I visited a specialist maker of pneumatic handling components that sells through dealers. It needs a double-acting pneumatic rotary actuator with one shaft coming out at both ends, for turning fixtures and swinging loads on production machines. It expects to sell 3,000 a year.

**Duty**
- Swing 180 degrees, tolerance 0 to +4, with no more than 1 degree of free play.
- 74 N m at 0.5 MPa and 149 N m at 1 MPa, on filtered air from 0.1 to 1 MPa, at 0 to 60 °C.
- 90 degrees in 0.2 s with a light load. The actuator's own end stops must take 0.54 J.
- A 100 kg load on an upright shaft, turned slowly: 980 N of thrust towards the square end. Also 200 N the other way, and 590 N sideways at the middle of the key.
- Three adjustable position signals, able to show both ends of the swing, at 24 V DC and up to 50 mA each.

**Fits existing machines**
- Four M12 holes on an 85 mm square, on both shaft faces.
- Keyed end: 25 g6, 60 mm out from its face, key 8 x 7 x 45 starting 5 mm from the tip. Round it, a locating boss 40 h9, 4 mm high.
- Other end: 19 mm square, 25 mm long, 30 mm out, with a 4 mm cross hole 5 mm from the tip.
- G3/8 air ports, on the side away from the position signals.

**Room:** 360 mm long, 125 mm between the shaft faces, 140 mm across with the signalling parts. Mass up to 12 kg.

Dealers stock one version for every mounting position. They change the pressure seals on a bench with hand tools, and want to do it without taking out the shaft.

The maker machines and assembles metal parts. Sections of 10 mm are too thick for its pressure-casting dies, and it can't age-harden castings itself.

**Design reasoning**

The torque at 0.5 MPa sizes the machine. Allowing about 10% for friction, I need 74 / 0.9 = 82 N m from the air. The stress cases come at 1 MPa, where the force doubles.

A single vane would be the simplest layout. Within 125 mm between faces and 140 mm across, walls and sensors leave a chamber of about 57.5 mm radius. End plates thick enough for the M12 threads leave about 89 mm of length. On a 15 mm hub radius that gives 0.5 x 89 x (57.5² - 15²) / 2 = 69 N m before friction, which is too little. The room lies along the length, so I use pistons, a rack and a pinion.

Two opposed pistons, each with its own rack, would balance the side push on the pinion and need only a 71 mm bore. But the 85 mm bolt square keeps the body about as wide anyway, and the gear room would become a pressure chamber with a rotating seal at each shaft end. I choose one rack with a piston at each end. The room between them holds no pressure and the shaft needs no seal.

An 80 mm bore gives 2,513 N at 0.5 MPa and would need a pitch radius of 82 / 2.513 = 33 mm. That leaves 7 mm behind the pitch line for the rack, too little to bolt a piston to. A 100 mm bore gives 3,927 N, and a 21 mm pitch radius gives 82.5 N m. The body becomes 112 mm square with 6 mm of wall at the middle of each side.

**Teeth that push the rack away**

Module 3 with 14 teeth gives the 21 mm. Fourteen teeth would be undercut, so I shift the profile by 0.3. At 1 MPa the teeth carry 7,854 N over about 37 mm of full rack width. With a form factor near 0.3 the root sees 7,854 / (37 x 3 x 0.3) = 236 MPa, which suits tempered 42CrMo4. The flanks govern, though: they see 0.418 x √(8,358 x 206,000 / (37 x 7.2)) = 1,060 MPa, and tempered steel lasts only to about 750. The pinion's teeth must therefore be induction hardened, which the model doesn't specify yet. The pinion is cut on the shaft: its root diameter is 36.3 mm, so a separate gear on a 30 mm seat would have 3 mm of wall and no room for a keyway.

The same teeth push the rack sideways with 7,854 x tan 20° = 2.9 kN. Air acts on the bore's axis and the teeth act 21 mm beside it, so the wall's reaction lies 21 / tan 20° = 58 mm ahead of the shaft. At the start of a stroke that is 91 mm from the middle of the moving group, beyond any slider behind the rack. So each piston carries a 12 mm wear ring, 73 mm from the middle. The leading one takes about 3.2 kN, or 3,200 / (12 x 100) = 2.7 MPa, and hands the load on to two acetal sliders. Rings and sliders share one diameter, 99.75 mm, so that they touch the bore together.

The rack is C45, milled from bar, with hardened teeth and soft ends. Two M10 screws and two dowels hold each piston. At 45 N m the pair clamps with about 2 x 45 / (0.2 x 0.010) = 45 kN, against the air prying at the off-centre joint. The rack is 130 mm long, so a piston stops 31.5 mm from the shaft's axis, 1 mm short of the bearing retainer's opening. No seal ever crosses a hole.

**Bearings in a 6 mm wall**

The tooth force is 7,854 / cos 20° = 8.4 kN. The upper bearing takes 4.3 kN of it and 0.8 kN from the side load, 5.1 kN at worst. A common 30 mm bearing, 13 mm wide, would have its balls 7.7 mm above the outer face, inside the bore and above the wall. The 16006 is 9 mm wide. Its balls run 4.5 mm above the seat's floor, and the seat is 4.8 mm high at its lowest. Its static rating is 7.35 kN.

The lower bearing rests on a 1.2 mm lip in the body. The upper one sits in a die-cast retainer that closes the shaft's way in and carries the 40 mm boss. The retainer is a light press in the body, because the tooth force reverses at every swing. The shaft slides out of the lower bearing and lifts out with the retainer.

**Housing, covers and signals**

A steel body would weigh about 10 kg by itself (4,670 mm² x 275 mm), which breaks the mass limit. At 3,000 a year an extruded 6063-T6 square tube suits: sawn, milled, honed and hard anodised. It is also non-magnetic, so a magnet ring in each piston can trip reed switches through the wall. Cams on the square end would take up an end that the customer needs.

The switches clamp anywhere on two extruded rails outside the rail screws, from 37 mm off the middle outwards. An end of the swing shows at 58 mm from the middle. They are fitted at about 60, 70 and 135 degrees, and the user slides them. Each has its own two-core lead, and none enters the body.

The covers need 10 mm lugs under their M12 screws, too thick for the maker's pressure dies, so they are gravity die-cast in A356. The screws press the washer seats with 144 MPa, so I order the castings from the foundry in the T6 temper. The boss ends are 14 mm thick and far from a riser. The die gets cooled chills there, and a first casting is to be cut open.

Seals, wear rings, magnets, bearings, screws, pins, key and switches are bought.

**Assembly and seal changes**

The lower bearing is pressed into the empty body. The rack enters with the right piston on it, and the left piston follows from its own end. After the left cover comes the shaft, with its keyway towards the right cover and the pistons at the left. A tooth stands in line with the keyway, so that is the timing mark. The rack's teeth are pointed at the upper end to let the pinion slide in. The retainer screws, right cover, key, rails and switches follow.

For new seals a dealer removes a cover, undoes two screws and turns the shaft to draw the rack back off the piston. The piston has no thread to pull on, so it is hooked out through its screw holes. The shaft stays in mesh and keeps its timing.

**Against the brief**

- Torque: 82.5 and 165 N m before friction. Losses must stay under about 10%. This and starting at 0.1 MPa are to be tested, also from the stops, where the cover's rim masks part of the piston's face.
- Swing: met at nominal sizes. The stroke is 67 mm, or 182.8 degrees, and about 182 after free play, within 180 to 184. The drawings must keep the summed length errors within +0.4 and -0.7 mm of stroke.
- Free play: about 0.8 degrees from tooth and guide clearance, before bearing play; to be tested.
- 90 degrees in 0.2 s: needs 165 mm/s on average; to be tested. With a piston at its stop, the starting air has to spread through a gap of 6 mm, down to 2 mm at the screw heads.
- 0.54 J at the stops: piston on cover, no cushion; to be tested. More energy needs outside shock absorbers.
- Side load: met, 5.1 kN against 7.35 kN static.
- Thrust: met. 980 N may first close the 0.2 mm of end play at the lower bearing, then stresses the lip to about 40 MPa, where 6063-T6 yields at some 170; 200 N puts 50 N on each retainer screw, drawn up to 2.5 kN.
- 0 to 60 °C: guide play is 0.25 mm as made, and heat alone brings it to about 0.24 mm at 60 °C; to be tested.
- Signals: three, rated 24 V DC and 50 mA each, which can be set to both ends. That the magnets trip them reliably through the wall is to be tested.
- Mounting, shaft ends and ports: met, with M12 on an 85 mm square on both faces, the 25 g6 and 19 mm square ends, the 40 h9 boss, and G3/8 opposite the switches.
- Room: met, at 325 mm long, 112 mm between faces and 124.9 mm across, over the switch lamps.
- Mass: met. The drawn pieces add up to about 9 kg; I declare 10.4 kg, against 12.
- Every mounting position: met, since all is greased and both faces bolt on. A load hanging from the keyed end may pull with only 200 N.
- Seal change: the shaft stays in. Hooking the piston out with hand tools is to be tested.

Nothing holds the shaft once the air is vented, so an off-centre load on a level shaft can swing down onto someone. I therefore make it a condition in the instructions that the machine's builder fits a lock that holds such a load whenever the air fails. The lock belongs to the machine, so the model below doesn't show it.

Some weak spots stay open. The gear room breathes past the shaft and has no seal at the retainer, so this is no actuator for wet or dusty places. The maker has yet to say whether its customers work in such places; if they do, both shaft ends need seals. The dowels rely on the rack's ends staying soft, and the retainer's light press must hold through years of reversals. Both belong in the endurance test.

design.py (build123d, millimetres) builds the pieces and their assembly, and ends with product, the parts list, where each made piece names the folder of its shop programs. Its other words: bodies: what moves as one, the first standing still; joins: how the copies of a body hold; joints: a tree, each at 0 in the pose drawn; flexible: thin and springy; stops: copies that meet at the end of a range; couples: gears, screws, belts and cables; cables: drawn only; order: each copy with the way it comes from, and how far; show: about six seconds of the product at work; stands: false if it is held, hung or bolted down; mounted: what a wall, door or bench holds; yearly: how many are made in a year; spec: the ratings, loads, sizes and flows of such a product; drives: what moves each axis; tools: tool points with their payload. Part 1 of 2:

FILE: design.py
"""Pneumatic rack and pinion rotary actuator: bore 100, swing 180 degrees, double shaft, three reed switches."""
from math import acos, atan2, cos, hypot, pi, radians, sin, sqrt, tan

from build123d import *


# Body
BODY_LENGTH = 275
SIDE = 112
EDGE_RADIUS = 5
BORE = 100
BORE_LEAD = 1.5  # length of the 30 degree lead-in for the seals
BOLT_SQUARE = 85  # cover screws and mounting holes
MOUNT_THREAD, MOUNT_DRILL = 14, 18  # depths of the M12 mounting holes
END_THREAD, END_DRILL = 31, 35  # depths of the M12 holes for the covers
FLUTE_WIDTH, FLUTE_DEPTH = 6.5, 1  # the round grooves that the switches lie in
SWITCH_OFFSET = 11.5  # from a rail's middle to its switches' middle
RAIL_OFFSET = 2 * SWITCH_OFFSET
RAIL_SCREW_PITCH = 60
RAIL_THREAD, RAIL_DRILL = 5.5, 7
SPARE_THREAD, SPARE_DRILL = 3, 4  # the holes for a single, middle rail
PITCH = {2.5: 0.45, 4: 0.7, 10: 1.5, 12: 1.75}  # ISO metric coarse threads
TAP_DRILL = {2.5: 2.05, 4: 3.3, 10: 8.5, 12: 10.2}
DRILL_POINT = 118
BREAK = 0.5  # lead-in chamfers
THREAD_MOUTH = 0.3
CUTTER_CORNER = 0.75  # root radius of milled steps in steel

# Cover
COVER_THICK = 25
LUG_THICK = 10
RECESS_RADIUS = 15  # round each screw head
COVER_HOLE = 13
LUG_FACE_DIA, LUG_FACE = 23, LUG_THICK - 0.2  # spot faces under the spring washers, which press with 144 MPa at 75 N m
RIM = 6
RECESS_WALL = 5
HUB_DIA = 54
BOSS_RADIUS = 11
RIB_THICK, RIB_DROP = 4, 1.7
COVER_FLOOR = 7.5
COVER_WALL = 5  # over the hollows inside
GALLERY_REACH, GALLERY_WIDTH, GALLERY_HEIGHT = 42, 14, 18.5
OUTER_DRAFT, INNER_DRAFT = 1, 3
SLOPE = tan(radians(INNER_DRAFT))
RECESS_MOUTH = RECESS_RADIUS + (COVER_THICK - LUG_THICK) * SLOPE
CAST_EDGE, CAST_BLEND, CAST_ROOT = 0.8, 0.6, 1.5
COVER_STOCK = 1  # on the faces that are machined
SPIGOT_DIA, SPIGOT_BORE, SPIGOT_LENGTH = BORE - 0.1, 90, 6  # its end stops the piston
GASKET_BORE, CORD = 96, 2  # O-ring 96 x 2
GASKET_GROOVE_DIA, GASKET_GROOVE_WIDTH, GASKET_LAND = 96.8, 2.7, 2
PORT_DIA, PORT_PITCH, PORT_CORE = 16.662, 1.337, 15  # ISO 228 G3/8 on the far side
PORT_HEIGHT = COVER_THICK / 2
PORT_THREAD, PORT_DRILL = 12, 16
PORT_FACE_DIA, PORT_FACE = 28, SIDE / 2 - 1.5  # ISO 1179-1 spot face, open at both edges: takes a 22 collar or hexagon, or a 23.8 bonded seal

# Gearing
MODULE, TEETH, PRESSURE_ANGLE, SHIFT = 3, 14, 20, 0.3
BACKLASH = 0.1  # off the teeth of each, pinion and rack
ROOT_RADIUS = 0.3 * MODULE
PINION_WIDTH = 48
PITCH_RADIUS = MODULE * TEETH / 2
TOOTH_PITCH = pi * MODULE
ADDENDUM, DEDENDUM = MODULE, 1.25 * MODULE
RACK_LINE = PITCH_RADIUS + SHIFT * MODULE
PINION_DIA = 2 * (RACK_LINE + ADDENDUM)

# Bearings 16006, 7.35 kN static; each takes 4.2 kN of the tooth force at 1 MPa
# Along the rack the wall is only 6 thick. The bearings are narrow so that the lower ball track, 4.5 over the floor, lies within it:
# the seat is 4.8 high at its lowest, 5.7 on the line of action, and holds the whole ring over two arcs of 86 degrees.
BEARING_BORE, BEARING_DIA, BEARING_WIDTH = 30, 55, 9
INNER_RING_DIA, OUTER_RING_BORE = 37.6, 38.2
BALL_DIA, BALL_CIRCLE, BALL_PLAY = 6.35, (BEARING_BORE + BEARING_DIA) / 2, 0.02
SEAT_DIA = BEARING_DIA - 0.03  # 55 P7 in the body, still tight at 60 C
SEAT_FLOOR = 1.2  # the lip under the lower bearing: 40 MPa at the full thrust
SEAT_LEAD, SEAT_LEAD_ANGLE = 7, 30  # lead-in above the ring, running out in the bore
RELIEF_DIA, RELIEF_DEPTH = 48, 0.5  # keeps a shoulder off the shield and the inner ring
SHAFT_HOLE = 26  # the gear room breathes through it and the bearing's shields
END_PLAY = 0.2  # at the lower bearing, in which the shaft slides

# Retainer
CUP_WALL = 3
RETAINER_DIA = BEARING_DIA + 2 * CUP_WALL
BOSS_DIA, BOSS_HEIGHT, BOSS_PLAY = 40, 4, 0.04  # locating boss, 40 h9
# Cup and flange are a light press in the body, so the reversing tooth force finds no play. It tips the cup with 18 N m,
# or 300 N on each of the four screws, which are drawn up to 2.5 kN.
PILOT_DIA, PILOT_LEAD = RETAINER_DIA + 0.02, 1
CUP_SEAT_DIA = BEARING_DIA - 0.01  # 55 K7; the body's bore closes it further
POCKET_DEPTH, FLANGE_DROP = 6, 0.2  # the flange stays below the mounting face
COLLAR_HEIGHT = BOSS_HEIGHT + FLANGE_DROP
RETAINER_STOCK = 0.5  # on the faces that are machined
RETAINER_WEB = 3  # over the upper bearing
EAR_OFFSET, EAR_PITCH = 38, 30  # two screws in each ear
EAR_RADIUS, EAR_BLEND, EAR_THICK = 8, 6, POCKET_DEPTH - FLANGE_DROP
EAR_PLAY = 0.3  # round each ear
EAR_HOLE, EAR_SINK_DIA, EAR_SINK = 4.5, 8.5, 3.5  # for M4 pan heads
EAR_THREAD, EAR_DRILL = 9, 11

# Shaft
KEYED_END, SQUARE_END = 60, 30  # beyond the body's faces
SHAFT_DIA = 25
KEYED_DIA = SHAFT_DIA - 0.01  # 25 g6
UPPER_JOURNAL_DIA, LOWER_JOURNAL_DIA = BEARING_BORE + 0.01, BEARING_BORE - 0.01  # 30 k5 and 30 g6: the shaft lifts out of the lower bearing
SHOULDER_DIA, SHAFT_FILLET = 34, 1
UNDERCUT_WIDTH, UNDERCUT_DEPTH = 1.5, 0.3  # grinding reliefs
SHAFT_CHAMFER = 1
SQUARE_FLATS, SQUARE_LENGTH, SQUARE_CORNERS = 19, 25, 24
CROSS_HOLE, CROSS_HOLE_AT = 4, 5
CENTRE_DIA = 5  # 60 degree centres
KEY_WIDTH, KEY_HEIGHT, KEY_LENGTH, KEY_FROM_TIP, KEYWAY_DEPTH = 8, 7, 45, 5, 4  # DIN 6885 A 8 x 7 x 45
SHAFT_TOP, SHAFT_BOTTOM = SIDE / 2 + KEYED_END, -SIDE / 2 - SQUARE_END
KEY_AT = SHAFT_TOP - KEY_FROM_TIP - KEY_LENGTH / 2
LOWER_BEARING_AT = -SIDE / 2 + SEAT_FLOOR
UPPER_JOURNAL_END = SIDE / 2 - FLANGE_DROP - RETAINER_WEB
UPPER_BEARING_AT = UPPER_JOURNAL_END - BEARING_WIDTH
LOWER_SHOULDER = LOWER_BEARING_AT + BEARING_WIDTH + END_PLAY

# Rack and sliders
RACK_LENGTH, RACK_WIDTH, RACK_FACE, RACK_GAPS = 130, 60, 40, 11
RACK_TIP, RACK_STEP, RACK_BACK = RACK_LINE - ADDENDUM, 27, 46  # from the bore's axis
RACK_BEVEL, RACK_BEVEL_ANGLE = 12, 30  # the back's edges fall away from the bore
RACK_FLANK = RACK_BACK - RACK_BEVEL * tan(radians(RACK_BEVEL_ANGLE))
FUNNEL_DIA, FUNNEL_AT, FUNNEL_DEPTH = 9.5, RACK_FACE / 2 + 2, 6.5  # the teeth are pointed at the end where the pinion slides in
# Two M10 screws and two dowels join each piston to the rack. At 1 MPa the air pries the joint with 254 N m, and 45 kN of
# preload keep its back edge shut with 21 MPa. The dowels centre the piston and carry the side force.
TIE_OFFSET, TIE_PITCH, TIE_LENGTH = 34, 20, 45  # from the bore's axis; between the screws
TIE_THREAD, TIE_DRILL = 21, 25
DOWEL_DIA, DOWEL_LENGTH, DOWEL_PITCH = 6, 16, 46
DOWEL_TIGHT, DOWEL_FREE, DOWEL_CORE = DOWEL_DIA - 0.02, DOWEL_DIA + 0.03, 5.8  # reamed in the rack and in the piston; drilled
DOWEL_REAM, DOWEL_DRILL = 9, 10
SLIDER_LENGTH, SLIDER_WIDTH, SLIDER_PITCH = 40, 32, 88
GUIDE_DIA = BORE - 0.25  # over sliders and wear rings alike, so that they touch the bore together; the play suits moulded sliders in an anodised bore
SLIDER_DRAFT = 1
PIN_DIA, PIN_LENGTH, PIN_PITCH, PIN_PROUD = 3, 10, 24, 2.5

# Piston, from its pressure face inward
PISTON_DIA, PISTON_THICK = BORE - 1, 33
MAGNET_AT, MAGNET_BORE, MAGNET_DIA, MAGNET_WIDTH = 4, 90, 98, 5  # the land before it strikes the cover
MAGNET_GROOVE = MAGNET_WIDTH + 0.2
SEAL_AT, SEAL_BORE, SEAL_WIDTH, SEAL_GROOVE = 10.5, 88, 7, 7.5
SEAL_LIP = 0.5  # each lip is drawn this far into what it presses on
# The air pushes on the bore's axis and the teeth push back beside it, so the side force, 2.9 kN at 1 MPa, falls 58 ahead of the shaft.
# The leading wear ring takes it as the stroke begins, with 2.8 MPa at most, and hands it on to the sliders. All run in the gear room's grease.
WEAR_AT, WEAR_THICK, WEAR_WIDTH, WEAR_GAP = 19.3, 1.5, 12, 2
WEAR_BORE, WEAR_GROOVE = GUIDE_DIA - 2 * WEAR_THICK, WEAR_WIDTH + 0.2
TIE_HOLE, TIE_SINK_DIA, TIE_SINK = 10.5, 17, 6  # the heads stand 4 proud, inside the cover's spigot
TIE_RING_BORE, TIE_RING_SINK = 12, 1.5  # O-rings 12 x 2 under the rack's end
PISTON_GROOVES = {"magnet": (MAGNET_AT, MAGNET_BORE, MAGNET_GROOVE), "seal": (SEAL_AT, SEAL_BORE, SEAL_GROOVE), "wear ring": (WEAR_AT, WEAR_BORE, WEAR_GROOVE)}

# Rails and switches
RAIL_LENGTH, RAIL_WIDTH, RAIL_HEIGHT = 273, 10, 5.5
RAIL_FLOOR, RAIL_LIP, RAIL_SLOT, RAIL_ROOM = 1.5, 1.2, 4.7, 7.3  # the room holds a thin M4 nut against turning
RAIL_CORNER = 0.4
RAIL_HOLE = 2.9
SWITCH_LENGTH, SWITCH_WIDTH, SWITCH_HEIGHT, SWITCH_SHEET = 33, 11, 12.5, 0.8
SWITCH_NOSE = 12  # from the clamp screw to the lamp end
TAB_LENGTH, TAB_THICK, TAB_HOLE = 14, 1.2, 4.4
LAMP_DIA, LAMP_AT = 7, 5
SLEEVE_STEPS = [(8, 4.5), (7.2, 3), (6.4, 2.5), (5.6, 2.5)]  # strain relief: diameter and length
LEAD_DIA, LEAD_HEIGHT = 4, 6
# Set as here, the switches signal at about 135, 60 and 70 degrees. To signal the ends of the swing they slide to 58
# from the middle, where each magnet stops on its way in; the rails' screws let a clamp come as near as 37.
SWITCHES = [(-75.5, -1), (79.5, -1), (83.5, 1)]  # clamp screw along the body; lower or upper rail
SPARE_CLAMP = (-121, 1)
CLAMP_SCREW_LENGTH, CLAMP_WASHERS = 6, 1.5
NUT_FLATS, NUT_HEIGHT = 7, 2
LABEL_LENGTH, LABEL_WIDTH, LABEL_THICK, LABEL_AT = 50, 20, 0.1, 40
TAG_LENGTH, TAG_WIDTH, TAG_CORNER, TAG_AT = 15, 6, 1, -8  # the label on each switch, from its clamp screw
LOCK_WASHER_BORE, LOCK_WASHER_DIA, LOCK_WASHER_THICK = 12.2, 21.1, 2.5
KNURL_COUNT, KNURL_DEPTH, KNURL_LENGTH = 60, 0.2, 10  # on the cover screws' heads
MOUNT_SCREW_GAP = 1  # the user's screws stand loose in the upper face

# Motion
AXIS_HEIGHT = -SHAFT_BOTTOM
GROUP_LENGTH = RACK_LENGTH + 2 * PISTON_THICK
STROKE = BODY_LENGTH - 2 * SPIGOT_LENGTH - GROUP_LENGTH
MM_PER_DEGREE = radians(PITCH_RADIUS)
SWING = 180
OVERTRAVEL = (STROKE - SWING * MM_PER_DEGREE) / 2
RACK_AT = -SWING / 2 * MM_PER_DEGREE  # the key points at the right cover

UP = (Align.CENTER, Align.CENTER, Align.MIN)
DOWN = (Align.CENTER, Align.CENTER, Align.MAX)
BOLTS = [(a * BOLT_SQUARE / 2, b * BOLT_SQUARE / 2) for a in (-1, 1) for b in (-1, 1)]
RAIL_SCREWS = [-RAIL_SCREW_PITCH / 2, RAIL_SCREW_PITCH / 2]
SLIDERS = [-SLIDER_PITCH / 2, SLIDER_PITCH / 2]
SLIDER_PINS = [(-PIN_PITCH / 2, 0), (PIN_PITCH / 2, 0)]
TIES = [(s * TIE_PITCH / 2, TIE_OFFSET) for s in (-1, 1)]
DOWELS = [(s * DOWEL_PITCH / 2, TIE_OFFSET) for s in (-1, 1)]
EAR_SCREWS = [(a * EAR_PITCH / 2, b * EAR_OFFSET) for b in (-1, 1) for a in (b, -b)]
JACK_HOLES = [(0, s * EAR_OFFSET) for s in (-1, 1)]  # two of the retainer's screws lift it out by these, with the shaft


def point_length(dia, angle=DRILL_POINT):
    return dia / 2 / tan(radians(angle / 2))


def edges_at(part, z):
    return part.edges().filter_by(lambda e: abs(e.bounding_box().min.Z - z) < 1e-3 and abs(e.bounding_box().max.Z - z) < 1e-3)


def creases(part):
    """The edges at which two faces meet at an angle."""
    normals = {}
    for face in part.faces():
        for edge in face.edges():
            normals.setdefault(edge, []).append(face.normal_at(edge.position_at(0.5)))
    return ShapeList(edge for edge, (first, *others) in normals.items() if any(first.get_angle(n) > 5 for n in others))


def turned(profile):
    """The solid that the (radius, z) outline sweeps about z."""
    with BuildPart(mode=Mode.PRIVATE) as solid:
        with BuildSketch(Plane.XZ):
            Polygon(*profile, align=None)
        revolve(axis=Axis.Z)
    return solid.part


def tapped_hole(dia, thread, drilled, core=None):
    """A blind tapped hole below z = 0, with its countersink and the drill's point."""
    r, c = dia / 2, (core or TAP_DRILL[dia]) / 2
    return turned([(0, 0), (r + THREAD_MOUTH, 0), (r, -THREAD_MOUTH), (r, -thread), (c, -thread), (c, -drilled), (0, -drilled - point_length(2 * c))])


def dowel_hole(dia):
    """A blind reamed hole below z = 0, with its lead-in and the drill's point."""
    r, c = dia / 2, DOWEL_CORE / 2
    return turned([(0, 0), (r + BREAK, 0), (r, -BREAK), (r, -DOWEL_REAM), (c, -DOWEL_REAM), (c, -DOWEL_DRILL), (0, -DOWEL_DRILL - point_length(DOWEL_CORE))])


def ear_blend(hub, ear, blend=EAR_BLEND):
    """Where the blend between a round flange and the side of its ear touches each, in the first quadrant."""
    side = EAR_PITCH / 2 + ear
    y = sqrt((hub + blend) ** 2 - (side + blend) ** 2)
    return ((side + blend) * hub / (hub + blend), y * hub / (hub + blend)), (side, y)


def ear_outline(hub, ear):
    """A round flange with two broad ears on the y axis, where the body's wall is thick."""
    with BuildSketch(mode=Mode.PRIVATE) as outline:
        Circle(hub)
        RectangleRounded(EAR_PITCH + 2 * ear, 2 * (EAR_OFFSET + ear), ear)
        fillet(outline.vertices().filter_by(lambda v: 1 < abs(v.Y) < hub), EAR_BLEND)
    return outline.sketch


def body_section(bore=BORE):
    """The extruded section, with the switch side toward -x."""
    flute_radius = (FLUTE_WIDTH**2 / 4 + FLUTE_DEPTH**2) / (2 * FLUTE_DEPTH)
    with BuildSketch(mode=Mode.PRIVATE) as section:
        RectangleRounded(SIDE, SIDE, EDGE_RADIUS)
        Circle(bore / 2, mode=Mode.SUBTRACT)
        with Locations(*[(-SIDE / 2 - flute_radius + FLUTE_DEPTH, s * SWITCH_OFFSET) for s in (-1, 1)]):
            Circle(flute_radius, mode=Mode.SUBTRACT)
    return section.sketch


def make_body():
    top, front = Plane.XY.offset(SIDE / 2), Plane.XZ.offset(SIDE / 2)
    bottom = Plane((0, 0, -SIDE / 2), z_dir=(0, 0, -1), x_dir=(1, 0, 0))
    ends = [Plane((s * BODY_LENGTH / 2, 0, 0), z_dir=(s, 0, 0), x_dir=(0, 1, 0)) for s in (-1, 1)]
    with BuildPart() as body:
        with BuildSketch(Plane.YZ):
            add(body_section())
        extrude(amount=BODY_LENGTH / 2, both=True)
        with Locations(*ends):
            Cone(BORE / 2, BORE / 2 + BORE_LEAD * tan(radians(30)), BORE_LEAD, align=DOWN, mode=Mode.SUBTRACT)
            with Locations(*BOLTS):
                add(tapped_hole(12, END_THREAD, END_DRILL), mode=Mode.SUBTRACT)
        with Locations(top, bottom), Locations(*BOLTS):  # mounting faces: 4 x M12 on an 85 square
            add(tapped_hole(12, MOUNT_THREAD, MOUNT_DRILL), mode=Mode.SUBTRACT)
        # The retainer's seat
        with Locations(top):
            Cylinder(RETAINER_DIA / 2, SIDE / 2, align=DOWN, mode=Mode.SUBTRACT)
        with BuildSketch(top):
            add(ear_outline(RETAINER_DIA / 2, EAR_RADIUS + EAR_PLAY))
        extrude(amount=-POCKET_DEPTH, mode=Mode.SUBTRACT)
        chamfer(edges_at(body, SIDE / 2).filter_by(lambda e: abs(e.center().X) < RETAINER_DIA / 2 + 1 and abs(e.center().Y) < BORE / 2), BREAK)
        with Locations(top.offset(-POCKET_DEPTH)), Locations(*EAR_SCREWS):
            add(tapped_hole(4, EAR_THREAD, EAR_DRILL), mode=Mode.SUBTRACT)
        # The lower bearing's seat, with its lead-in and its lip
        seat, lip, ring_top = SEAT_DIA / 2, RELIEF_DIA / 2, LOWER_BEARING_AT + BEARING_WIDTH
        add(turned([(0, ring_top + SEAT_LEAD), (seat + SEAT_LEAD * tan(radians(SEAT_LEAD_ANGLE)), ring_top + SEAT_LEAD), (seat, ring_top),
                    (seat, LOWER_BEARING_AT), (lip, LOWER_BEARING_AT), (lip, -SIDE / 2 + THREAD_MOUTH), (lip + THREAD_MOUTH, -SIDE / 2), (0, -SIDE / 2)]),
            mode=Mode.SUBTRACT)
        with Locations(front):
            with GridLocations(RAIL_SCREW_PITCH, 2 * RAIL_OFFSET, 2, 2):
                add(tapped_hole(2.5, RAIL_THREAD, RAIL_DRILL), mode=Mode.SUBTRACT)
            with GridLocations(RAIL_SCREW_PITCH, 0, 2, 1):
                add(tapped_hole(2.5, SPARE_THREAD, SPARE_DRILL), mode=Mode.SUBTRACT)
    return body.part


def corner_recesses(radius):
    """Four corner cut-outs, each round about its screw and open to both sides."""
    with BuildSketch(mode=Mode.PRIVATE) as recesses:
        with GridLocations(*[BOLT_SQUARE + 2 * (SIDE / 4 - radius)] * 2, 2, 2):
            RectangleRounded(SIDE / 2, SIDE / 2, radius)
    return recesses.sketch


def cover_hollow():
    """The air chamber, and the four galleries under the bosses."""
    with BuildPart(mode=Mode.PRIVATE) as hollow:
        with BuildSketch():
            Circle(HUB_DIA / 2 - COVER_WALL + COVER_THICK * SLOPE)
        extrude(amount=COVER_THICK - COVER_WALL, taper=INNER_DRAFT)
        fillet(edges_at(hollow, COVER_THICK - COVER_WALL), CAST_ROOT)
        for turn in (0, 90):
            with BuildPart() as gallery:
                with BuildSketch():
                    RectangleRounded(2 * GALLERY_REACH, GALLERY_WIDTH, 3 * CAST_ROOT, rotation=turn)
                extrude(amount=GALLERY_HEIGHT, taper=INNER_DRAFT)
                fillet(edges_at(gallery, GALLERY_HEIGHT), 2 * CAST_ROOT)
    return hollow.part


def cover_pockets():
    """The room inside the rim, less the middle disc, four round bosses in a cross and four diagonal ribs."""
    depth = COVER_THICK - COVER_FLOOR
    touch = (BOSS_RADIUS * cos(radians(INNER_DRAFT)), PORT_HEIGHT + BOSS_RADIUS * sin(radians(INNER_DRAFT)))
    foot, rib_height = touch[0] + touch[1] * SLOPE, COVER_THICK - RIB_DROP
    with BuildPart(mode=Mode.PRIVATE) as pockets:
        with BuildSketch(Plane.XY.offset(COVER_THICK)) as mouth:
            Rectangle(SIDE - 2 * RIM, SIDE - 2 * RIM)
            add(corner_recesses(RECESS_MOUTH + RECESS_WALL), mode=Mode.SUBTRACT)
            fillet(mouth.vertices().filter_by(lambda v: max(abs(v.X), abs(v.Y)) > SIDE / 2 - RIM - 0.1), 2 * CAST_ROOT)
        extrude(amount=-depth, taper=INNER_DRAFT)
        with Locations((0, 0, COVER_FLOOR)):
            Cone(HUB_DIA / 2 + depth * SLOPE, HUB_DIA / 2, depth, align=UP, rotation=(0, 0, 45), mode=Mode.SUBTRACT)
        for plane in (Plane.XZ, Plane.YZ):
            with BuildSketch(plane):
                with BuildLine():
                    ThreePointArc((-touch[0], touch[1]), (0, PORT_HEIGHT + BOSS_RADIUS), touch)
                    Polyline(touch, (foot, 0), (-foot, 0), (-touch[0], touch[1]))
                make_face()
            extrude(amount=SIDE / 2, both=True, mode=Mode.SUBTRACT)
        for turn in (45, 135):
            with BuildSketch(Plane.XZ.rotated((0, 0, turn))) as rib:
                Trapezoid(RIB_THICK + rib_height * SLOPE, rib_height, 90 - INNER_DRAFT, align=(Align.CENTER, Align.MIN))
                fillet(rib.vertices().group_by(Axis.Y)[-1], CAST_EDGE)
            extrude(amount=SIDE / 2, both=True, mode=Mode.SUBTRACT)
        fillet(creases(pockets.part).filter_by(lambda e: e.center().Z < COVER_THICK - 0.01), CAST_BLEND)
    return pockets.part


def cover_casting():
    """The cover as it leaves the die: joint face on z = 0, outer face up."""
    with BuildPart(mode=Mode.PRIVATE) as cover:
        with BuildSketch():
            RectangleRounded(SIDE, SIDE, EDGE_RADIUS)
        extrude(amount=COVER_THICK, taper=OUTER_DRAFT)
        with BuildPart(mode=Mode.SUBTRACT) as recesses:
            with BuildSketch(Plane.XY.offset(COVER_THICK)):
                add(corner_recesses(RECESS_MOUTH))
            extrude(amount=LUG_THICK - COVER_THICK, taper=INNER_DRAFT)
            fillet(edges_at(recesses, LUG_THICK), CAST_ROOT)
        outside = creases(cover.part).filter_by(lambda e: e.center().Z > LUG_THICK - 0.01)
        add(cover_pockets(), mode=Mode.SUBTRACT)
        fillet({*edges_at(cover, COVER_THICK), *(e for e in cover.edges() if any((e.center() - o.center()).length < 0.01 for o in outside))}, CAST_EDGE)
        # Washer seats, joint face and spigot, with their machining stock
        with Locations(Plane.XY.offset(LUG_THICK)), Locations(*BOLTS):
            Cone(LUG_FACE_DIA / 2 - 0.1, LUG_FACE_DIA / 2 - 0.1 - COVER_STOCK / 2, COVER_STOCK, align=UP)
        with BuildSketch():
            RectangleRounded(SIDE, SIDE, EDGE_RADIUS)
            Circle(BORE / 2, mode=Mode.SUBTRACT)
        extrude(amount=-COVER_STOCK)
        tip = SPIGOT_LENGTH + COVER_STOCK
        add(turned([(SPIGOT_BORE / 2, 0), (SPIGOT_BORE / 2 + tip * SLOPE, -tip), (BORE / 2 + COVER_STOCK, -tip), (BORE / 2 + COVER_STOCK + tip * SLOPE, 0)]))
        roots = edges_at(cover, 0) + edges_at(cover, -COVER_STOCK)
        fillet(roots.filter_by(GeomType.CIRCLE).filter_by(lambda e: e.is_closed), CAST_ROOT)
        add(cover_hollow(), mode=Mode.SUBTRACT)
    return cover.part


def make_cover():
    r, groove, end = SPIGOT_DIA / 2, GASKET_GROOVE_DIA / 2, -SPIGOT_LENGTH
    with BuildPart() as cover:
        add(cover_casting())
        # Joint face, spigot, gasket groove and stop face
        add(turned([(SIDE, 0), (r, 0), (r, -GASKET_LAND), (groove, -GASKET_LAND), (groove, -GASKET_LAND - GASKET_GROOVE_WIDTH),
                    (r, -GASKET_LAND - GASKET_GROOVE_WIDTH), (r, end + BREAK), (r - BREAK, end), (0, end), (0, 2 * end), (SIDE, 2 * end)]),
            mode=Mode.SUBTRACT)
        with Locations(Plane.XY.offset(COVER_THICK)), Locations(*BOLTS):
            CounterBoreHole(COVER_HOLE / 2, LUG_FACE_DIA / 2, COVER_THICK - LUG_FACE)
        with Locations(Plane((0, PORT_FACE, PORT_HEIGHT), z_dir=(0, 1, 0))):
            Cylinder(PORT_FACE_DIA / 2, RIM, align=UP, mode=Mode.SUBTRACT)
            add(tapped_hole(PORT_DIA, PORT_THREAD, PORT_DRILL, PORT_CORE), mode=Mode.SUBTRACT)
    return cover.part


def make_retainer():
    """The flange's upper face on z = 0."""
    pilot, boss, seat, hole = PILOT_DIA / 2, (BOSS_DIA - BOSS_PLAY) / 2, CUP_SEAT_DIA / 2, SHAFT_HOLE / 2
    end, relief = -RETAINER_WEB - BEARING_WIDTH, -RETAINER_WEB + RELIEF_DEPTH
    with BuildPart() as retainer:
        add(turned([(0, end), (pilot - BREAK, end), (pilot, end + PILOT_LEAD), (pilot, -EAR_THICK), (0, -EAR_THICK)]))
        with BuildSketch():
            add(ear_outline(pilot, EAR_RADIUS))
        extrude(amount=-EAR_THICK)
        Cylinder(boss, COLLAR_HEIGHT, align=UP)
        chamfer(edges_at(retainer, COLLAR_HEIGHT), BREAK)
        # Seat of the upper bearing
        add(turned([(0, end), (seat + BREAK, end), (seat, end + BREAK), (seat, -RETAINER_WEB), (RELIEF_DIA / 2, -RETAINER_WEB),
                    (RELIEF_DIA / 2, relief), (hole, relief), (hole, COLLAR_HEIGHT - BREAK), (hole + BREAK, COLLAR_HEIGHT), (0, COLLAR_HEIGHT)]),
            mode=Mode.SUBTRACT)
        with Locations(*EAR_SCREWS):
            CounterBoreHole(EAR_HOLE / 2, EAR_SINK_DIA / 2, EAR_SINK)
        with Locations(*JACK_HOLES):  # M4
            CounterSinkHole(2, 2 + THREAD_MOUTH, counter_sink_angle=90)
    return retainer.part


def tooth_gaps():
    """The pinion's gaps as the hob generates them: involute flanks on trochoid roots. A tooth stands on +x, in line with the key."""
    alpha = radians(PRESSURE_ANGLE)
    base = PITCH_RADIUS * cos(alpha)
    involute = lambda a: tan(a) - a
    half_gap = (TOOTH_PITCH / 2 - 2 * SHIFT * MODULE * tan(alpha) + BACKLASH) / 2 / PITCH_RADIUS
    # Centre of the hob's tip radius: beside the middle of its tooth, and below the pitch circle
    side = TOOTH_PITCH / 4 + BACKLASH / 2 - (DEDENDUM - ROOT_RADIUS) * tan(alpha) - ROOT_RADIUS / cos(alpha)
    below = DEDENDUM - ROOT_RADIUS - SHIFT * MODULE
    root = []
    for k in range(7):
        lean = (pi / 2 - alpha) * k / 6
        x, y = PITCH_RADIUS - below - ROOT_RADIUS * cos(lean), below * tan(lean) + ROOT_RADIUS * sin(lean)
        root.append((hypot(x, y), atan2(y, x) + (side - below * tan(lean)) / PITCH_RADIUS))
    start, end = root[-1][0], PINION_DIA / 2 + 0.5
    radii = [start + (end - start) * (k / 7) ** 1.5 for k in range(1, 8)]
    flank = [root[-1], *((r, half_gap + involute(acos(base / r)) - involute(alpha)) for r in radii)]
    at = lambda r, a: (r * cos(a), r * sin(a))
    with BuildSketch(mode=Mode.PRIVATE) as gap:
        with BuildLine():
            ThreePointArc(at(root[0][0], -root[0][1]), (root[0][0], 0), at(*root[0]))
            for s in (-1, 1):
                Spline(*[at(r, s * a) for r, a in root])
                Spline(*[at(r, s * a) for r, a in flank])
            ThreePointArc(at(end, -flank[-1][1]), (end, 0), at(*flank[-1]))
        make_face()
    with BuildSketch(mode=Mode.PRIVATE) as gaps:
        with PolarLocations(0, TEETH, start_angle=180 / TEETH):
            add(gap.sketch)
    return gaps.sketch


def make_shaft():
    square, lower, shoulder, pinion, upper, keyed = (d / 2 for d in (SQUARE_CORNERS, LOWER_JOURNAL_DIA, SHOULDER_DIA, PINION_DIA, UPPER_JOURNAL_DIA, KEYED_DIA))
    neck, keyed_neck = BEARING_BORE / 2 - UNDERCUT_DEPTH, SHAFT_DIA / 2 - UNDERCUT_DEPTH
    face, c, centre = PINION_WIDTH / 2, SHAFT_CHAMFER, point_length(CENTRE_DIA, 60)
    roots = [(square, -SIDE / 2), (shoulder, -face), (shoulder, face)]
    with BuildPart() as shaft:
        with BuildSketch(Plane.XZ) as outline:
            Polygon((0, SHAFT_BOTTOM + centre), (CENTRE_DIA / 2, SHAFT_BOTTOM), (square - BREAK, SHAFT_BOTTOM), (square, SHAFT_BOTTOM + BREAK),
                    (square, -SIDE / 2), (lower - c, -SIDE / 2), (lower, c - SIDE / 2),
                    (lower, LOWER_SHOULDER - UNDERCUT_WIDTH), (neck, LOWER_SHOULDER - UNDERCUT_WIDTH), (neck, LOWER_SHOULDER),
                    (shoulder, LOWER_SHOULDER), (shoulder, -face), (pinion - c, -face), (pinion, c - face),
                    (pinion, face - c), (pinion - c, face), (shoulder, face), (shoulder, UPPER_BEARING_AT),
                    (neck, UPPER_BEARING_AT), (neck, UPPER_BEARING_AT + UNDERCUT_WIDTH), (upper, UPPER_BEARING_AT + UNDERCUT_WIDTH),
                    (upper, UPPER_JOURNAL_END - BREAK), (upper - BREAK, UPPER_JOURNAL_END),
                    (keyed_neck, UPPER_JOURNAL_END), (keyed_neck, UPPER_JOURNAL_END + UNDERCUT_WIDTH), (keyed, UPPER_JOURNAL_END + UNDERCUT_WIDTH),
                    (keyed, SHAFT_TOP - c), (keyed - c, SHAFT_TOP), (CENTRE_DIA / 2, SHAFT_TOP), (0, SHAFT_TOP - centre), align=None)
            fillet(outline.vertices().filter_by(lambda v: any(hypot(v.X - r, v.Y - z) < 0.01 for r, z in roots)), SHAFT_FILLET)
        revolve(axis=Axis.Z)
        with BuildSketch():
            add(tooth_gaps())
        extrude(amount=face, both=True, mode=Mode.SUBTRACT)
        with BuildPart(mode=Mode.SUBTRACT) as flats:
            with Locations((0, 0, SHAFT_BOTTOM + SQUARE_LENGTH)), PolarLocations(SQUARE_FLATS / 2, 4):
                Box(SQUARE_FLATS / 4, SQUARE_FLATS - 1, 2 * SQUARE_LENGTH, align=(Align.MIN, Align.CENTER, Align.MAX))
            fillet(flats.edges().group_by(Axis.Z)[-1], CUTTER_CORNER)
        with BuildSketch(Plane.YZ.offset(SHAFT_DIA / 2 - KEYWAY_DEPTH)):
            with Locations((0, KEY_AT)):
                SlotOverall(KEY_LENGTH, KEY_WIDTH, rotation=90)
        extrude(amount=KEY_HEIGHT, mode=Mode.SUBTRACT)
        with Locations((0, 0, SHAFT_BOTTOM + CROSS_HOLE_AT)):
            Cylinder(CROSS_HOLE / 2, SHAFT_DIA, rotation=(90, 0, 0), mode=Mode.SUBTRACT)
    return shaft.part


def make_rack():
    """About the bore's axis; the teeth point to -y."""
    half, face, slope = RACK_WIDTH / 2, RACK_FACE / 2, tan(radians(PRESSURE_ANGLE))
    side = [(RACK_TIP, face), (RACK_STEP, face), (RACK_STEP, half), (RACK_FLANK, half), (RACK_BACK, half - RACK_BEVEL)]
    width = TOOTH_PITCH / 4 + BACKLASH / 2
    with BuildPart() as rack:
        with BuildSketch(Plane.YZ) as section:
            Polygon(*[(y, -z) for y, z in side], *side[::-1], align=None)
            fillet(section.vertices().group_by(Axis.X)[1].sort_by(Axis.Y)[1:3], CUTTER_CORNER)
        extrude(amount=RACK_LENGTH / 2, both=True)
        with BuildSketch(mode=Mode.PRIVATE) as gap:
            Polygon((width + ADDENDUM * slope, RACK_TIP), (width - DEDENDUM * slope, RACK_LINE + DEDENDUM),
                    (DEDENDUM * slope - width, RACK_LINE + DEDENDUM), (-width - ADDENDUM * slope, RACK_TIP), align=None)
            fillet(gap.vertices().group_by(Axis.Y)[-1], ROOT_RADIUS)
        with BuildSketch():
            with GridLocations(TOOTH_PITCH, 0, RACK_GAPS, 1):
                add(gap.sketch)
        extrude(amount=face, both=True, mode=Mode.SUBTRACT)
        with BuildSketch(Plane.XZ.offset(-RACK_TIP)):
            with Locations((0, FUNNEL_AT)), GridLocations(TOOTH_PITCH, 0, RACK_GAPS, 1):
                Circle(FUNNEL_DIA / 2)
        extrude(amount=-FUNNEL_DEPTH, mode=Mode.SUBTRACT)
        with Locations(*[Plane((s * RACK_LENGTH / 2, 0, 0), z_dir=(s, 0, 0), x_dir=(0, 0, -s)) for s in (-1, 1)]):
            with Locations(*TIES):
                add(tapped_hole(10, TIE_THREAD, TIE_DRILL), mode=Mode.SUBTRACT)
            with Locations(*DOWELS):
                add(dowel_hole(DOWEL_TIGHT), mode=Mode.SUBTRACT)
        depth = PIN_LENGTH - PIN_PROUD
        with Locations(Plane((0, RACK_BACK, 0), z_dir=(0, 1, 0), x_dir=(1, 0, 0))), Locations(*[(x, 0) for x in SLIDERS]), Locations(*SLIDER_PINS):
            add(turned([(0, 0), (PIN_DIA / 2 + BREAK, 0), (PIN_DIA / 2, -BREAK), (PIN_DIA / 2, -depth), (0, -depth - point_length(PIN_DIA))]),
                mode=Mode.SUBTRACT)
    return rack.part


def make_piston():
    """The pressure face on z = 0; the rack butts on its back, toward +y."""
    with BuildPart() as piston:
        Cylinder(PISTON_DIA / 2, PISTON_THICK, align=UP)
        chamfer(piston.edges().filter_by(GeomType.CIRCLE), BREAK)
        with BuildSketch(Plane.XZ):
            for at, bore, width in PISTON_GROOVES.values():
                with Locations((bore / 2, at)):
                    Rectangle(BORE - bore, width, align=Align.MIN)
        revolve(axis=Axis.Z, mode=Mode.SUBTRACT)
        with Locations(*TIES), Locations(Rot(180, 0, 0)):
            CounterBoreHole(TIE_HOLE / 2, TIE_SINK_DIA / 2, TIE_SINK)
        with Locations(Plane.XY.offset(PISTON_THICK)):
            with Locations(*TIES):
                Cylinder(TIE_RING_BORE / 2 + CORD, TIE_RING_SINK, align=DOWN, mode=Mode.SUBTRACT)
            with Locations(*DOWELS):
                add(dowel_hole(DOWEL_FREE), mode=Mode.SUBTRACT)
    return piston.part


def make_slider():
    """Its flat face on z = 0, its back curved to the bore."""
    with BuildPart() as slider:
        with BuildSketch():
            RectangleRounded(SLIDER_LENGTH, SLIDER_WIDTH, PIN_DIA)
        extrude(amount=BORE / 2 - RACK_BACK, taper=SLIDER_DRAFT)
        with Locations((0, 0, -RACK_BACK)):
            Cylinder(GUIDE_DIA / 2, 2 * SLIDER_LENGTH, rotation=(0, 90, 0), mode=Mode.INTERSECT)
        with Locations(*SLIDER_PINS):
            Hole(PIN_DIA / 2)
    return slider.part


def rail_section():
    with BuildSketch(mode=Mode.PRIVATE) as section:
        Rectangle(RAIL_WIDTH, RAIL_HEIGHT, align=(Align.CENTER, Align.MIN))
        with Locations((0, RAIL_FLOOR)):
            Rectangle(RAIL_ROOM, RAIL_HEIGHT - RAIL_FLOOR - RAIL_LIP, align=(Align.CENTER, Align.MIN), mode=Mode.SUBTRACT)
            Rectangle(RAIL_SLOT, RAIL_HEIGHT, align=(Align.CENTER, Align.MIN), mode=Mode.SUBTRACT)
        fillet(section.vertices().group_by(Axis.Y)[0] + section.vertices().group_by(Axis.Y)[-1], RAIL_CORNER)
    return section.sketch


def make_rail():
    with BuildPart() as rail:
        with BuildSketch(Plane.YZ):
            add(rail_section())
        extrude(amount=RAIL_LENGTH / 2, both=True)
        with GridLocations(RAIL_SCREW_PITCH, 0, 2, 1):
            Hole(RAIL_HOLE / 2)
    return rail.part


# Bought parts


def make_cap_screw(dia, length, head, key, knurled=False):
    """ISO 4762."""
    with BuildPart() as screw:
        Cylinder(head / 2, dia, align=UP)
        chamfer(edges_at(screw, dia), dia / 12)
        Cylinder(dia / 2, length, align=DOWN)
        chamfer(edges_at(screw, -length), 0.6)
        with BuildSketch(Plane.XY.offset(dia)):
            RegularPolygon(key / 2, 6, major_radius=False)
        extrude(amount=-0.55 * dia, mode=Mode.SUBTRACT)
        if knurled:
            with BuildSketch(Plane.XY.offset(dia)):
                with PolarLocations(head / 2, KNURL_COUNT, start_angle=180 / KNURL_COUNT):
                    RegularPolygon(KNURL_DEPTH, 4)
            extrude(amount=-KNURL_LENGTH, mode=Mode.SUBTRACT)
    return screw.part


def make_pan_screw(dia, length, head, height, washers=()):
    """Pan head with a cross recess; washers (diameter, thickness) are captive under the head."""
    with BuildPart() as screw:
        Cylinder(head / 2, height, align=UP)
        fillet(edges_at(screw, height), 0.55 * height)
        Cylinder(dia / 2, length, align=DOWN)
        chamfer(edges_at(screw, -length), 0.12 * dia)
        z = 0
        for outside, thick in washers:
            with Locations((0, 0, z)):
                Cylinder(outside / 2, thick, align=DOWN)
            z -= thick
        for turn in (0, 90):
            with BuildSketch(Plane.XZ.rotated((0, 0, turn))):
                Polygon((-0.28 * head, height), (-0.08 * head, 0.3 * height), (0.08 * head, 0.3 * height), (0.28 * head, height), align=None)
            extrude(amount=0.07 * head, both=True, mode=Mode.SUBTRACT)
    return screw.part


def make_lock_washer():
    """DIN 127 B M12, pressed flat."""
    r = LOCK_WASHER_DIA / 2
    with BuildPart() as washer:
        Cylinder(r, LOCK_WASHER_THICK, align=UP)
        chamfer(washer.edges().filter_by(GeomType.CIRCLE), 0.2)
        Hole(LOCK_WASHER_BORE / 2)
        with Locations(Location((r, 0, LOCK_WASHER_THICK / 2), (30, 0, 0))):
            Box(r, 0.4, 4 * LOCK_WASHER_THICK, mode=Mode.SUBTRACT)
    return washer.part


def make_nut():
    """ISO 4035 M4."""
    with BuildPart() as nut:
        with BuildSketch():
            RegularPolygon(NUT_FLATS / 2, 6, major_radius=False)
            Circle(2, mode=Mode.SUBTRACT)
        extrude(amount=NUT_HEIGHT)
    return nut.part


def make_ring(bore, dia, width, edge=0.3):
    with BuildPart() as ring:
        Cylinder(dia / 2, width, align=UP)
        Hole(bore / 2)
        chamfer(ring.edges().filter_by(GeomType.CIRCLE), edge)
    return ring.part


def make_inner_ring():
    with BuildPart() as ring:
        add(make_ring(BEARING_BORE, INNER_RING_DIA, BEARING_WIDTH))
        with Locations((0, 0, BEARING_WIDTH / 2)):
            Torus(BALL_CIRCLE / 2, BALL_DIA / 2 + BALL_PLAY, mode=Mode.SUBTRACT)
    return ring.part


def make_outer_ring():
    """With the row of balls, which runs in the inner ring's groove."""
    with BuildPart() as ring:
        add(make_ring(OUTER_RING_BORE, BEARING_DIA, BEARING_WIDTH))
        with Locations((0, 0, BEARING_WIDTH / 2)):
            Torus(BALL_CIRCLE / 2, BALL_DIA / 2)
    return ring.part


def make_wear_ring():
    """Split on a slant at -y, away from the load, so that it springs over the piston."""
    with BuildPart() as ring:
        add(make_ring(WEAR_BORE, GUIDE_DIA, WEAR_WIDTH))
        with Locations(Location((0, -BORE / 2, WEAR_WIDTH / 2), (0, 45, 0))):
            Box(WEAR_GAP, 4 * WEAR_THICK, 3 * WEAR_WIDTH, mode=Mode.SUBTRACT)
    return ring.part


def make_o_ring(bore):
    with BuildPart() as ring:
        Torus((bore + CORD) / 2, CORD / 2)
    return ring.part


def make_piston_seal():
    """A U-cup, its heel on z = 0 and its lips toward -z."""
    inner, outer, h = SEAL_BORE / 2, BORE / 2, SEAL_WIDTH
    middle = (inner + outer) / 2
    lip = [(2.6, 0), (2.8, -0.4 * h), (outer - middle + SEAL_LIP, -0.85 * h), (2.6, -h), (1.6, -h), (0.5, -0.5 * h)]
    with BuildPart() as seal:
        with BuildSketch(Plane.XZ):
            Polygon(*[(middle - r, z) for r, z in lip], *[(middle + r, z) for r, z in lip[::-1]], align=None)
        revolve(axis=Axis.Z)
    return seal.part


def make_key():
    with BuildPart() as key:
        with BuildSketch():
            SlotOverall(KEY_LENGTH, KEY_WIDTH)
        extrude(amount=KEY_HEIGHT)
        chamfer(edges_at(key, 0) + edges_at(key, KEY_HEIGHT), 0.3)
    return key.part


def make_dowel():
    """ISO 2338."""
    with BuildPart() as dowel:
        Cylinder(DOWEL_DIA / 2, DOWEL_LENGTH, align=UP)
        chamfer(dowel.edges().filter_by(GeomType.CIRCLE), DOWEL_DIA / 10)
    return dowel.part


def make_spring_pin():
    """ISO 8752, from z = 0 down."""
    with BuildPart() as pin:
        Cylinder(PIN_DIA / 2, PIN_LENGTH, align=DOWN)
        chamfer(pin.edges().filter_by(GeomType.CIRCLE), 0.3)
        Hole(PIN_DIA / 2 - 0.6)
        with Locations((0, -PIN_DIA / 2, 0)):
            Box(0.4, PIN_DIA, PIN_LENGTH, align=DOWN, mode=Mode.SUBTRACT)
    return pin.part


SWITCH_TAIL = SWITCH_NOSE - SWITCH_LENGTH
LEAD_START = SWITCH_TAIL - sum(length for _, length in SLEEVE_STEPS)


def make_switch_case():
    """The reed switch's steel case and tab, about its clamp screw, on the body's face."""
    with BuildPart() as case:
        with Locations((SWITCH_TAIL + SWITCH_LENGTH / 2, SWITCH_OFFSET, 0.1)):
            Box(SWITCH_LENGTH, SWITCH_WIDTH, SWITCH_HEIGHT - 0.1, align=UP)
            fillet(case.edges().filter_by(lambda e: e.center().Z > 1), 1.2)
            Box(SWITCH_LENGTH - 2 * SWITCH_SHEET, SWITCH_WIDTH - 2 * SWITCH_SHEET, SWITCH_HEIGHT - SWITCH_SHEET - 0.1, align=UP, mode=Mode.SUBTRACT)
        with Locations((SWITCH_TAIL, SWITCH_OFFSET, 0)):
            Box(4 * SWITCH_SHEET, SLEEVE_STEPS[0][0] + 0.4, LEAD_HEIGHT + SLEEVE_STEPS[0][0] / 2 + 0.4, align=UP, mode=Mode.SUBTRACT)
        with BuildSketch(Plane.XY.offset(RAIL_HEIGHT)) as tab:
            with Locations((0, -RAIL_WIDTH / 2)):
                Rectangle(TAB_LENGTH, RAIL_WIDTH / 2 + SWITCH_OFFSET - SWITCH_WIDTH / 2, align=(Align.CENTER, Align.MIN))
            fillet(tab.vertices().group_by(Axis.Y)[0], 0.5)
            Circle(TAB_HOLE / 2, mode=Mode.SUBTRACT)
        extrude(amount=TAB_THICK)
        with Locations((LAMP_AT, SWITCH_OFFSET, SWITCH_HEIGHT)):
            Hole(LAMP_DIA / 2, SWITCH_SHEET)
    return case.part


def make_switch_core():
    """The potted reed contact, with its round belly and its strain relief."""
    with BuildPart() as core:
        with Locations((SWITCH_TAIL + SWITCH_LENGTH / 2, SWITCH_OFFSET, 0.1)):
            Box(SWITCH_LENGTH - 2 * SWITCH_SHEET, SWITCH_WIDTH - 2 * SWITCH_SHEET, SWITCH_HEIGHT - SWITCH_SHEET - 0.1, align=UP)
            with Locations((0, 0, 3 - FLUTE_DEPTH + 0.1)):
                Cylinder(3, SWITCH_LENGTH - 2 * SWITCH_SHEET, rotation=(0, 90, 0))
        start = Plane((SWITCH_TAIL + SWITCH_SHEET, SWITCH_OFFSET, LEAD_HEIGHT), z_dir=(-1, 0, 0))
        reach = SWITCH_SHEET
        for dia, length in SLEEVE_STEPS:
            reach += length
            with BuildPart(start) as step:
                Cylinder(dia / 2, reach, align=UP)
                fillet(step.edges().group_by(Axis.X)[0], 0.6)
    return core.part


def make_switch_lamp():
    with BuildPart() as lamp:
        Cylinder(LAMP_DIA / 2, SWITCH_SHEET, align=DOWN)
        Hole(LAMP_DIA / 2 - 0.8, SWITCH_SHEET / 2)
        with Locations((0, 0, -SWITCH_SHEET / 2)):
            Cone(1.6, 1.1, SWITCH_SHEET, align=UP)
    return lamp.part


def make_label():
    with BuildPart() as label:
        Box(LABEL_LENGTH, LABEL_WIDTH, LABEL_THICK, align=UP)
    return label.part


def make_switch_label():
    with BuildPart() as label:
        with BuildSketch():
            RectangleRounded(TAG_LENGTH, TAG_WIDTH, TAG_CORNER)
        extrude(amount=LABEL_THICK)
    return label.part

# Places
CENTRE = Pos(0, 0, AXIS_HEIGHT)
TOP = CENTRE * Pos(0, 0, SIDE / 2)
FLANGE = TOP * Pos(0, 0, -FLANGE_DROP)
FRONT = CENTRE * Pos(0, -SIDE / 2, 0) * Rot(90, 0, 0)
GROUP = CENTRE * Pos(RACK_AT, 0, 0)
COVERS = [CENTRE * Pos(s * BODY_LENGTH / 2, 0, 0) * Rot(0, s * 90, 0) for s in (-1, 1)]
PISTONS = [GROUP * Pos(s * GROUP_LENGTH / 2, 0, 0) * Rot(0, -s * 90, 0) for s in (-1, 1)]
SLIDER_PLACES = [GROUP * Pos(x, RACK_BACK, 0) * Rot(-90, 0, 0) for x in SLIDERS]
BEARINGS = [CENTRE * Pos(0, 0, z) for z in (LOWER_BEARING_AT, UPPER_BEARING_AT)]
CLAMPS = [FRONT * Pos(x, rail * RAIL_OFFSET, 0) * Rot(0, 0, 90 + 90 * rail) for x, rail in SWITCHES + [SPARE_CLAMP]]
CLAMP_HEADS = [RAIL_HEIGHT + TAB_THICK + CLAMP_WASHERS] * len(SWITCHES) + [RAIL_FLOOR + CLAMP_SCREW_LENGTH]

if __name__ == "__main__":
    body, cover, retainer, shaft, rack = make_body(), make_cover(), make_retainer(), make_shaft(), make_rack()
    piston, slider, rail = make_piston(), make_slider(), make_rail()
    cover_screw, tie_screw, mounting_screw = make_cap_screw(12, 40, 18, 10, knurled=True), make_cap_screw(10, TIE_LENGTH, 16, 8), make_cap_screw(12, 12, 18, 10)
    retainer_screw, rail_screw = make_pan_screw(4, 10, 8, 3.1), make_pan_screw(2.5, 6, 4.5, 1.7)
    switch_screw = make_pan_screw(4, CLAMP_SCREW_LENGTH, 7, 2.6, [(7.6, 1), (8, 0.5)])
    lock_washer, nut, key, spring_pin, label = make_lock_washer(), make_nut(), make_key(), make_spring_pin(), make_label()
    inner_ring, outer_ring = make_inner_ring(), make_outer_ring()
    gasket, tie_ring, piston_seal = make_o_ring(GASKET_BORE), make_o_ring(TIE_RING_BORE), make_piston_seal()
    magnet, wear_ring, dowel = make_ring(MAGNET_BORE, MAGNET_DIA, MAGNET_WIDTH), make_wear_ring(), make_dowel()
    switch_case, switch_core, switch_lamp, switch_label = make_switch_case(), make_switch_core(), make_switch_lamp(), make_switch_label()
    assembly = Compound(children=[
        CENTRE * body,  # Body-1
        *[at * cover for at in COVERS],  # Cover
        *[at * Pos(0, 0, -GASKET_LAND - GASKET_GROOVE_WIDTH / 2) * gasket for at in COVERS],  # Cover gasket
        *[at * Pos(x, y, LUG_FACE) * Rot(0, 0, -90) * lock_washer for at in COVERS for x, y in BOLTS],  # Lock washer
        *[at * Pos(x, y, LUG_FACE + LOCK_WASHER_THICK) * cover_screw for at in COVERS for x, y in BOLTS],  # Cover screw
        GROUP * rack,  # Rack-1
        *[at * piston for at in PISTONS],  # Piston
        *[at * Pos(0, 0, SEAL_AT + SEAL_GROOVE) * piston_seal for at in PISTONS],  # Piston seal
        *[at * Pos(0, 0, MAGNET_AT + (MAGNET_GROOVE - MAGNET_WIDTH) / 2) * magnet for at in PISTONS],  # Magnet
        *[at * Pos(0, 0, WEAR_AT + (WEAR_GROOVE - WEAR_WIDTH) / 2) * wear_ring for at in PISTONS],  # Wear ring
        *[at * Pos(x, y, PISTON_THICK - TIE_RING_SINK / 2) * tie_ring for at in PISTONS for x, y in TIES],  # Screw seal
        *[at * Pos(x, y, TIE_SINK) * Rot(180, 0, 0) * tie_screw for at in PISTONS for x, y in TIES],  # Connecting screw
        *[at * Pos(x, y, PISTON_THICK - DOWEL_LENGTH / 2) * dowel for at in PISTONS for x, y in DOWELS],  # Dowel
        *[at * slider for at in SLIDER_PLACES],  # Slider
        *[at * Pos(x, y, PIN_PROUD) * spring_pin for at in SLIDER_PLACES for x, y in SLIDER_PINS],  # Spring pin
        CENTRE * shaft,  # Shaft-1
        CENTRE * Pos(SHAFT_DIA / 2 - KEYWAY_DEPTH, 0, KEY_AT) * Rot(0, 90, 0) * key,  # Key-1
        *[at * inner_ring for at in BEARINGS],  # Bearing inner ring
        *[at * outer_ring for at in BEARINGS],  # Bearing outer ring
        FLANGE * retainer,  # Retainer-1
        *[FLANGE * Pos(x, y, -EAR_SINK) * retainer_screw for x, y in EAR_SCREWS],  # Retainer screw
        *[FRONT * Pos(0, s * RAIL_OFFSET, 0) * rail for s in (-1, 1)],  # Rail
        *[FRONT * Pos(x, s * RAIL_OFFSET, RAIL_FLOOR) * rail_screw for s in (-1, 1) for x in RAIL_SCREWS],  # Rail screw
        *[at * switch_case for at in CLAMPS[:-1]],  # Switch case
        *[at * switch_core for at in CLAMPS[:-1]],  # Switch core
        *[at * Pos(LAMP_AT, SWITCH_OFFSET, SWITCH_HEIGHT) * switch_lamp for at in CLAMPS[:-1]],  # Switch lamp
        *[at * Pos(TAG_AT, SWITCH_OFFSET, SWITCH_HEIGHT) * switch_label for at in CLAMPS[:-1]],  # Switch label
        *[at * Pos(0, 0, RAIL_HEIGHT - RAIL_LIP - NUT_HEIGHT) * nut for at in CLAMPS],  # Switch nut
        *[at * Pos(0, 0, z) * switch_screw for at, z in zip(CLAMPS, CLAMP_HEADS)],  # Switch screw
        FRONT * Pos(0, LABEL_AT, 0) * label,  # Type label-1
        *[TOP * Pos(x, y, MOUNT_SCREW_GAP) * mounting_screw for x, y in BOLTS],  # Mounting screw
    ])


def copies(name, *numbers):
    return [f"{name}-{n}" for n in numbers]


def male(dia, length, start=0):
    return [{"male": True, "d": dia, "pitch": PITCH[dia], "from": [0, 0, -start], "to": [0, 0, -length]}]


def lead(clamp, *hang):
    """A switch's lead: straight out of its strain relief, then hanging free."""
    start, ahead = ((CLAMPS[clamp] * Pos(LEAD_START - d, SWITCH_OFFSET, LEAD_HEIGHT)).position for d in (0, 1))
    path = [start, *map(Vector, hang)]
    ways = [ahead - start, *((b - a).normalized() for a, b in zip(path, path[2:])), (path[-1] - path[-2]).normalized()]
    flat = [Vector(w.X, w.Y, 0).normalized() if p.Z <= LEAD_DIA / 2 else w for p, w in zip(path, ways)]
    return {"d": LEAD_DIA, "finish": "#b9b7b2 plastic", "through": [["housing", list(p), list(w)] for p, w in zip(path, flat)]}


def cover_steps(n, way):
    screws = range(4 * n - 3, 4 * n + 1)
    return [{"group": f"cover {n}", "steps": [{"put": [f"Cover-{n}"]}, {"put": [f"Cover gasket-{n}"], "from": [-way, 0, 0], "travel": 10}]},
            {"put": [f"@cover {n}"], "from": [way, 0, 0], "travel": 20},
            {"put": copies("Lock washer", *screws), "from": [way, 0, 0], "travel": 20},
            {"put": copies("Cover screw", *screws), "from": [way, 0, 0], "travel": 55}]  # 75 N m


def piston_steps(n, way, travel):
    pair = (2 * n - 1, 2 * n)
    return [{"group": f"piston {n}", "steps": [
                {"put": [f"Piston-{n}"]},
                {"put": [f"Piston seal-{n}"], "from": [way, 0, 0], "travel": 20},
                {"put": [f"Magnet-{n}"], "from": [way, 0, 0], "travel": 12},
                {"put": [f"Wear ring-{n}"], "from": [-way, 0, 0], "travel": 16},
                {"put": copies("Screw seal", *pair), "from": [-way, 0, 0], "travel": 10}]},
            {"put": [f"@piston {n}"], "from": [way, 0, 0], "travel": travel},  # onto its dowels
            {"put": copies("Connecting screw", *pair), "from": [way, 0, 0], "travel": 60}]  # 45 N m


SWITCH = "reed switch D-A53 with lamp, two wires, 24 V DC 50 mA"
BEARING = "deep groove ball bearing 16006-ZZ C3, 30 x 55 x 9, 11.9 kN, 7.35 kN static"
PISTON_AREA = pi * BORE**2 / 4
PORT_X = BODY_LENGTH / 2 + PORT_HEIGHT
FLOOR = LEAD_DIA / 2

product = {
    "name": "Pneumatic rack and pinion rotary actuator, bore 100, 180 degrees",
    "yearly": 3000,
    "pieces": {
        "Body": {"folder": "body", "material": "aluminium 6063-T6", "finish": "#8d8983 anodised aluminium"},
        "Cover": {"folder": "cover", "material": "aluminium A356", "finish": "#26272a paint"},
        "Retainer": {"folder": "retainer", "material": "aluminium A380", "finish": "#26272a paint"},
        "Shaft": {"folder": "shaft", "material": "alloy steel 42CrMo4", "finish": "bright steel"},
        "Rack": {"folder": "rack", "material": "steel C45", "finish": "blackened steel"},
        "Piston": {"folder": "piston", "material": "aluminium 6061-T6", "finish": "aluminium"},
        "Slider": {"folder": "slider", "material": "acetal (POM)", "finish": "white plastic"},
        "Rail": {"folder": "rail", "material": "aluminium 6063-T6", "finish": "anodised aluminium"},
        "Cover gasket": {"bought": "ORING 96x2", "material": "rubber NBR", "finish": "black rubber"},
        "Screw seal": {"bought": "ORING 12x2", "material": "rubber NBR", "finish": "black rubber"},
        "Piston seal": {"bought": "pneumatic piston seal, U-cup 100 x 88 x 7, 16 bar", "material": "rubber NBR", "finish": "black rubber", "grams": 13},
        "Magnet": {"bought": "flexible plastic-bonded ferrite magnet ring 98 x 90 x 5", "material": "TPE", "finish": "#3a302c plastic", "grams": 21},  # TPE stands for the filled compound
        "Wear ring": {"bought": "split piston wear ring for a 100 bore, 12 wide, 1.5 thick", "material": "acetal (POM)", "finish": "white plastic", "grams": 7.8, "flexible": True},
        "Cover screw": {"bought": "ISO4762 M12x40", "finish": "blackened steel"},
        "Lock washer": {"bought": "spring lock washer M12, DIN 127 B, 12.2 x 21.1 x 2.5", "material": "spring steel", "finish": "blackened steel", "grams": 4.5},
        "Connecting screw": {"bought": "ISO4762 M10x45", "finish": "zinc steel"},
        "Dowel": {"bought": "ISO2338 6x16", "finish": "bright steel"},
        "Mounting screw": {"bought": "ISO4762 M12x12", "finish": "stainless steel"},
        "Retainer screw": {"bought": "ISO7045 M4x10", "finish": "blackened steel"},
        "Rail screw": {"bought": "pan head screw JIS B 1111 M2.5 x 6, cross recess", "material": "steel", "finish": "nickel", "grams": 0.4, "threads": male(2.5, 6)},
        "Switch screw": {"bought": "pan head screw M4 x 6 with captive spring and plain washers, JIS B 1188", "material": "steel", "finish": "nickel", "grams": 1.6,
                         "threads": male(4, CLAMP_SCREW_LENGTH, CLAMP_WASHERS)},
        "Switch nut": {"bought": "ISO4035 M4", "material": "steel", "finish": "nickel"},
        "Spring pin": {"bought": "slotted spring pin ISO 8752 3 x 10, heavy duty, 6.32 kN", "material": "spring steel", "finish": "oiled spring steel", "grams": 0.33, "flexible": True},
        "Key": {"bought": "parallel key DIN6885 A 8 x 7 x 45, steel C45", "material": "steel C45", "finish": "bright steel", "grams": 19},
        "Bearing inner ring": {"bought": BEARING, "material": "bearing steel 100Cr6", "finish": "bright steel", "grams": 26},
        "Bearing outer ring": {"bought": BEARING, "material": "bearing steel 100Cr6", "finish": "bright steel", "grams": 63},
        "Switch case": {"bought": SWITCH, "material": "stainless steel", "finish": "chrome", "grams": 9},
        "Switch core": {"bought": SWITCH, "material": "PVC", "finish": "#d8d2bc plastic", "grams": 14},  # PVC stands for the potted contact
        "Switch lamp": {"bought": SWITCH, "material": "PC", "finish": "#4a2a28 plastic", "grams": 0.1},
        "Switch label": {"bought": "self-adhesive polyester label 15 x 6", "material": "PET", "finish": "#ecead8 plastic", "grams": 0.01},
        "Type label": {"bought": "self-adhesive polyester label 50 x 20", "material": "PET", "finish": "#d5d7e0 plastic", "grams": 0.1},
    },
    "bodies": {
        "housing": ["Body-1"],
        "pistons": ["Rack-1", *(f"{name}-{n}" for name in ("Spring pin", "Dowel", "Screw seal", "Connecting screw") for n in (1, 2, 3, 4)),
                    *(f"{name}-{n}" for name in ("Piston", "Piston seal", "Magnet", "Wear ring", "Slider") for n in (1, 2))],
        "shaft": ["Shaft-1", "Key-1", *copies("Bearing inner ring", 1, 2)],
    },
    # The connecting, retainer and rail screws go in with thread locker, which is not listed as a join
    "joins": [
        ["Key-1", "Shaft-1", "press"],  # h9 in P9, drawn at the nominal size
        ["Bearing inner ring-2", "Shaft-1", "press"],
        ["Bearing outer ring-1", "Body-1", "press"],
        ["Bearing outer ring-2", "Retainer-1", "press"],
        ["Retainer-1", "Body-1", "press"],
        *([f"Dowel-{n}", "Rack-1", "press"] for n in (1, 2, 3, 4)),  # in the soft ends
        *([f"Piston seal-{n}", f"Piston-{n}", "press"] for n in (1, 2)),  # stretched into their grooves
        *([f"Spring pin-{n}", "Rack-1", "press"] for n in (1, 2, 3, 4)),  # in the soft back; 3.3 when free, drawn as fitted
        *([f"Spring pin-{n}", f"Slider-{(n + 1) // 2}", "press"] for n in (1, 2, 3, 4)),
        ["Type label-1", "Body-1", "glue"],
        *([f"Switch label-{n}", f"Switch case-{n}", "glue"] for n in (1, 2, 3)),
    ],
    "joints": [
        {"name": "stroke", "type": "slide", "on": "housing", "moves": "pistons", "at": [RACK_AT, 0, AXIS_HEIGHT], "axis": [1, 0, 0],
         "range": [-OVERTRAVEL, STROKE - OVERTRAVEL]},
        {"name": "swing", "type": "hinge", "on": "housing", "moves": "shaft", "at": [0, 0, AXIS_HEIGHT], "axis": [0, 0, -1],
         "range": [-OVERTRAVEL / MM_PER_DEGREE, SWING + OVERTRAVEL / MM_PER_DEGREE]},
    ],
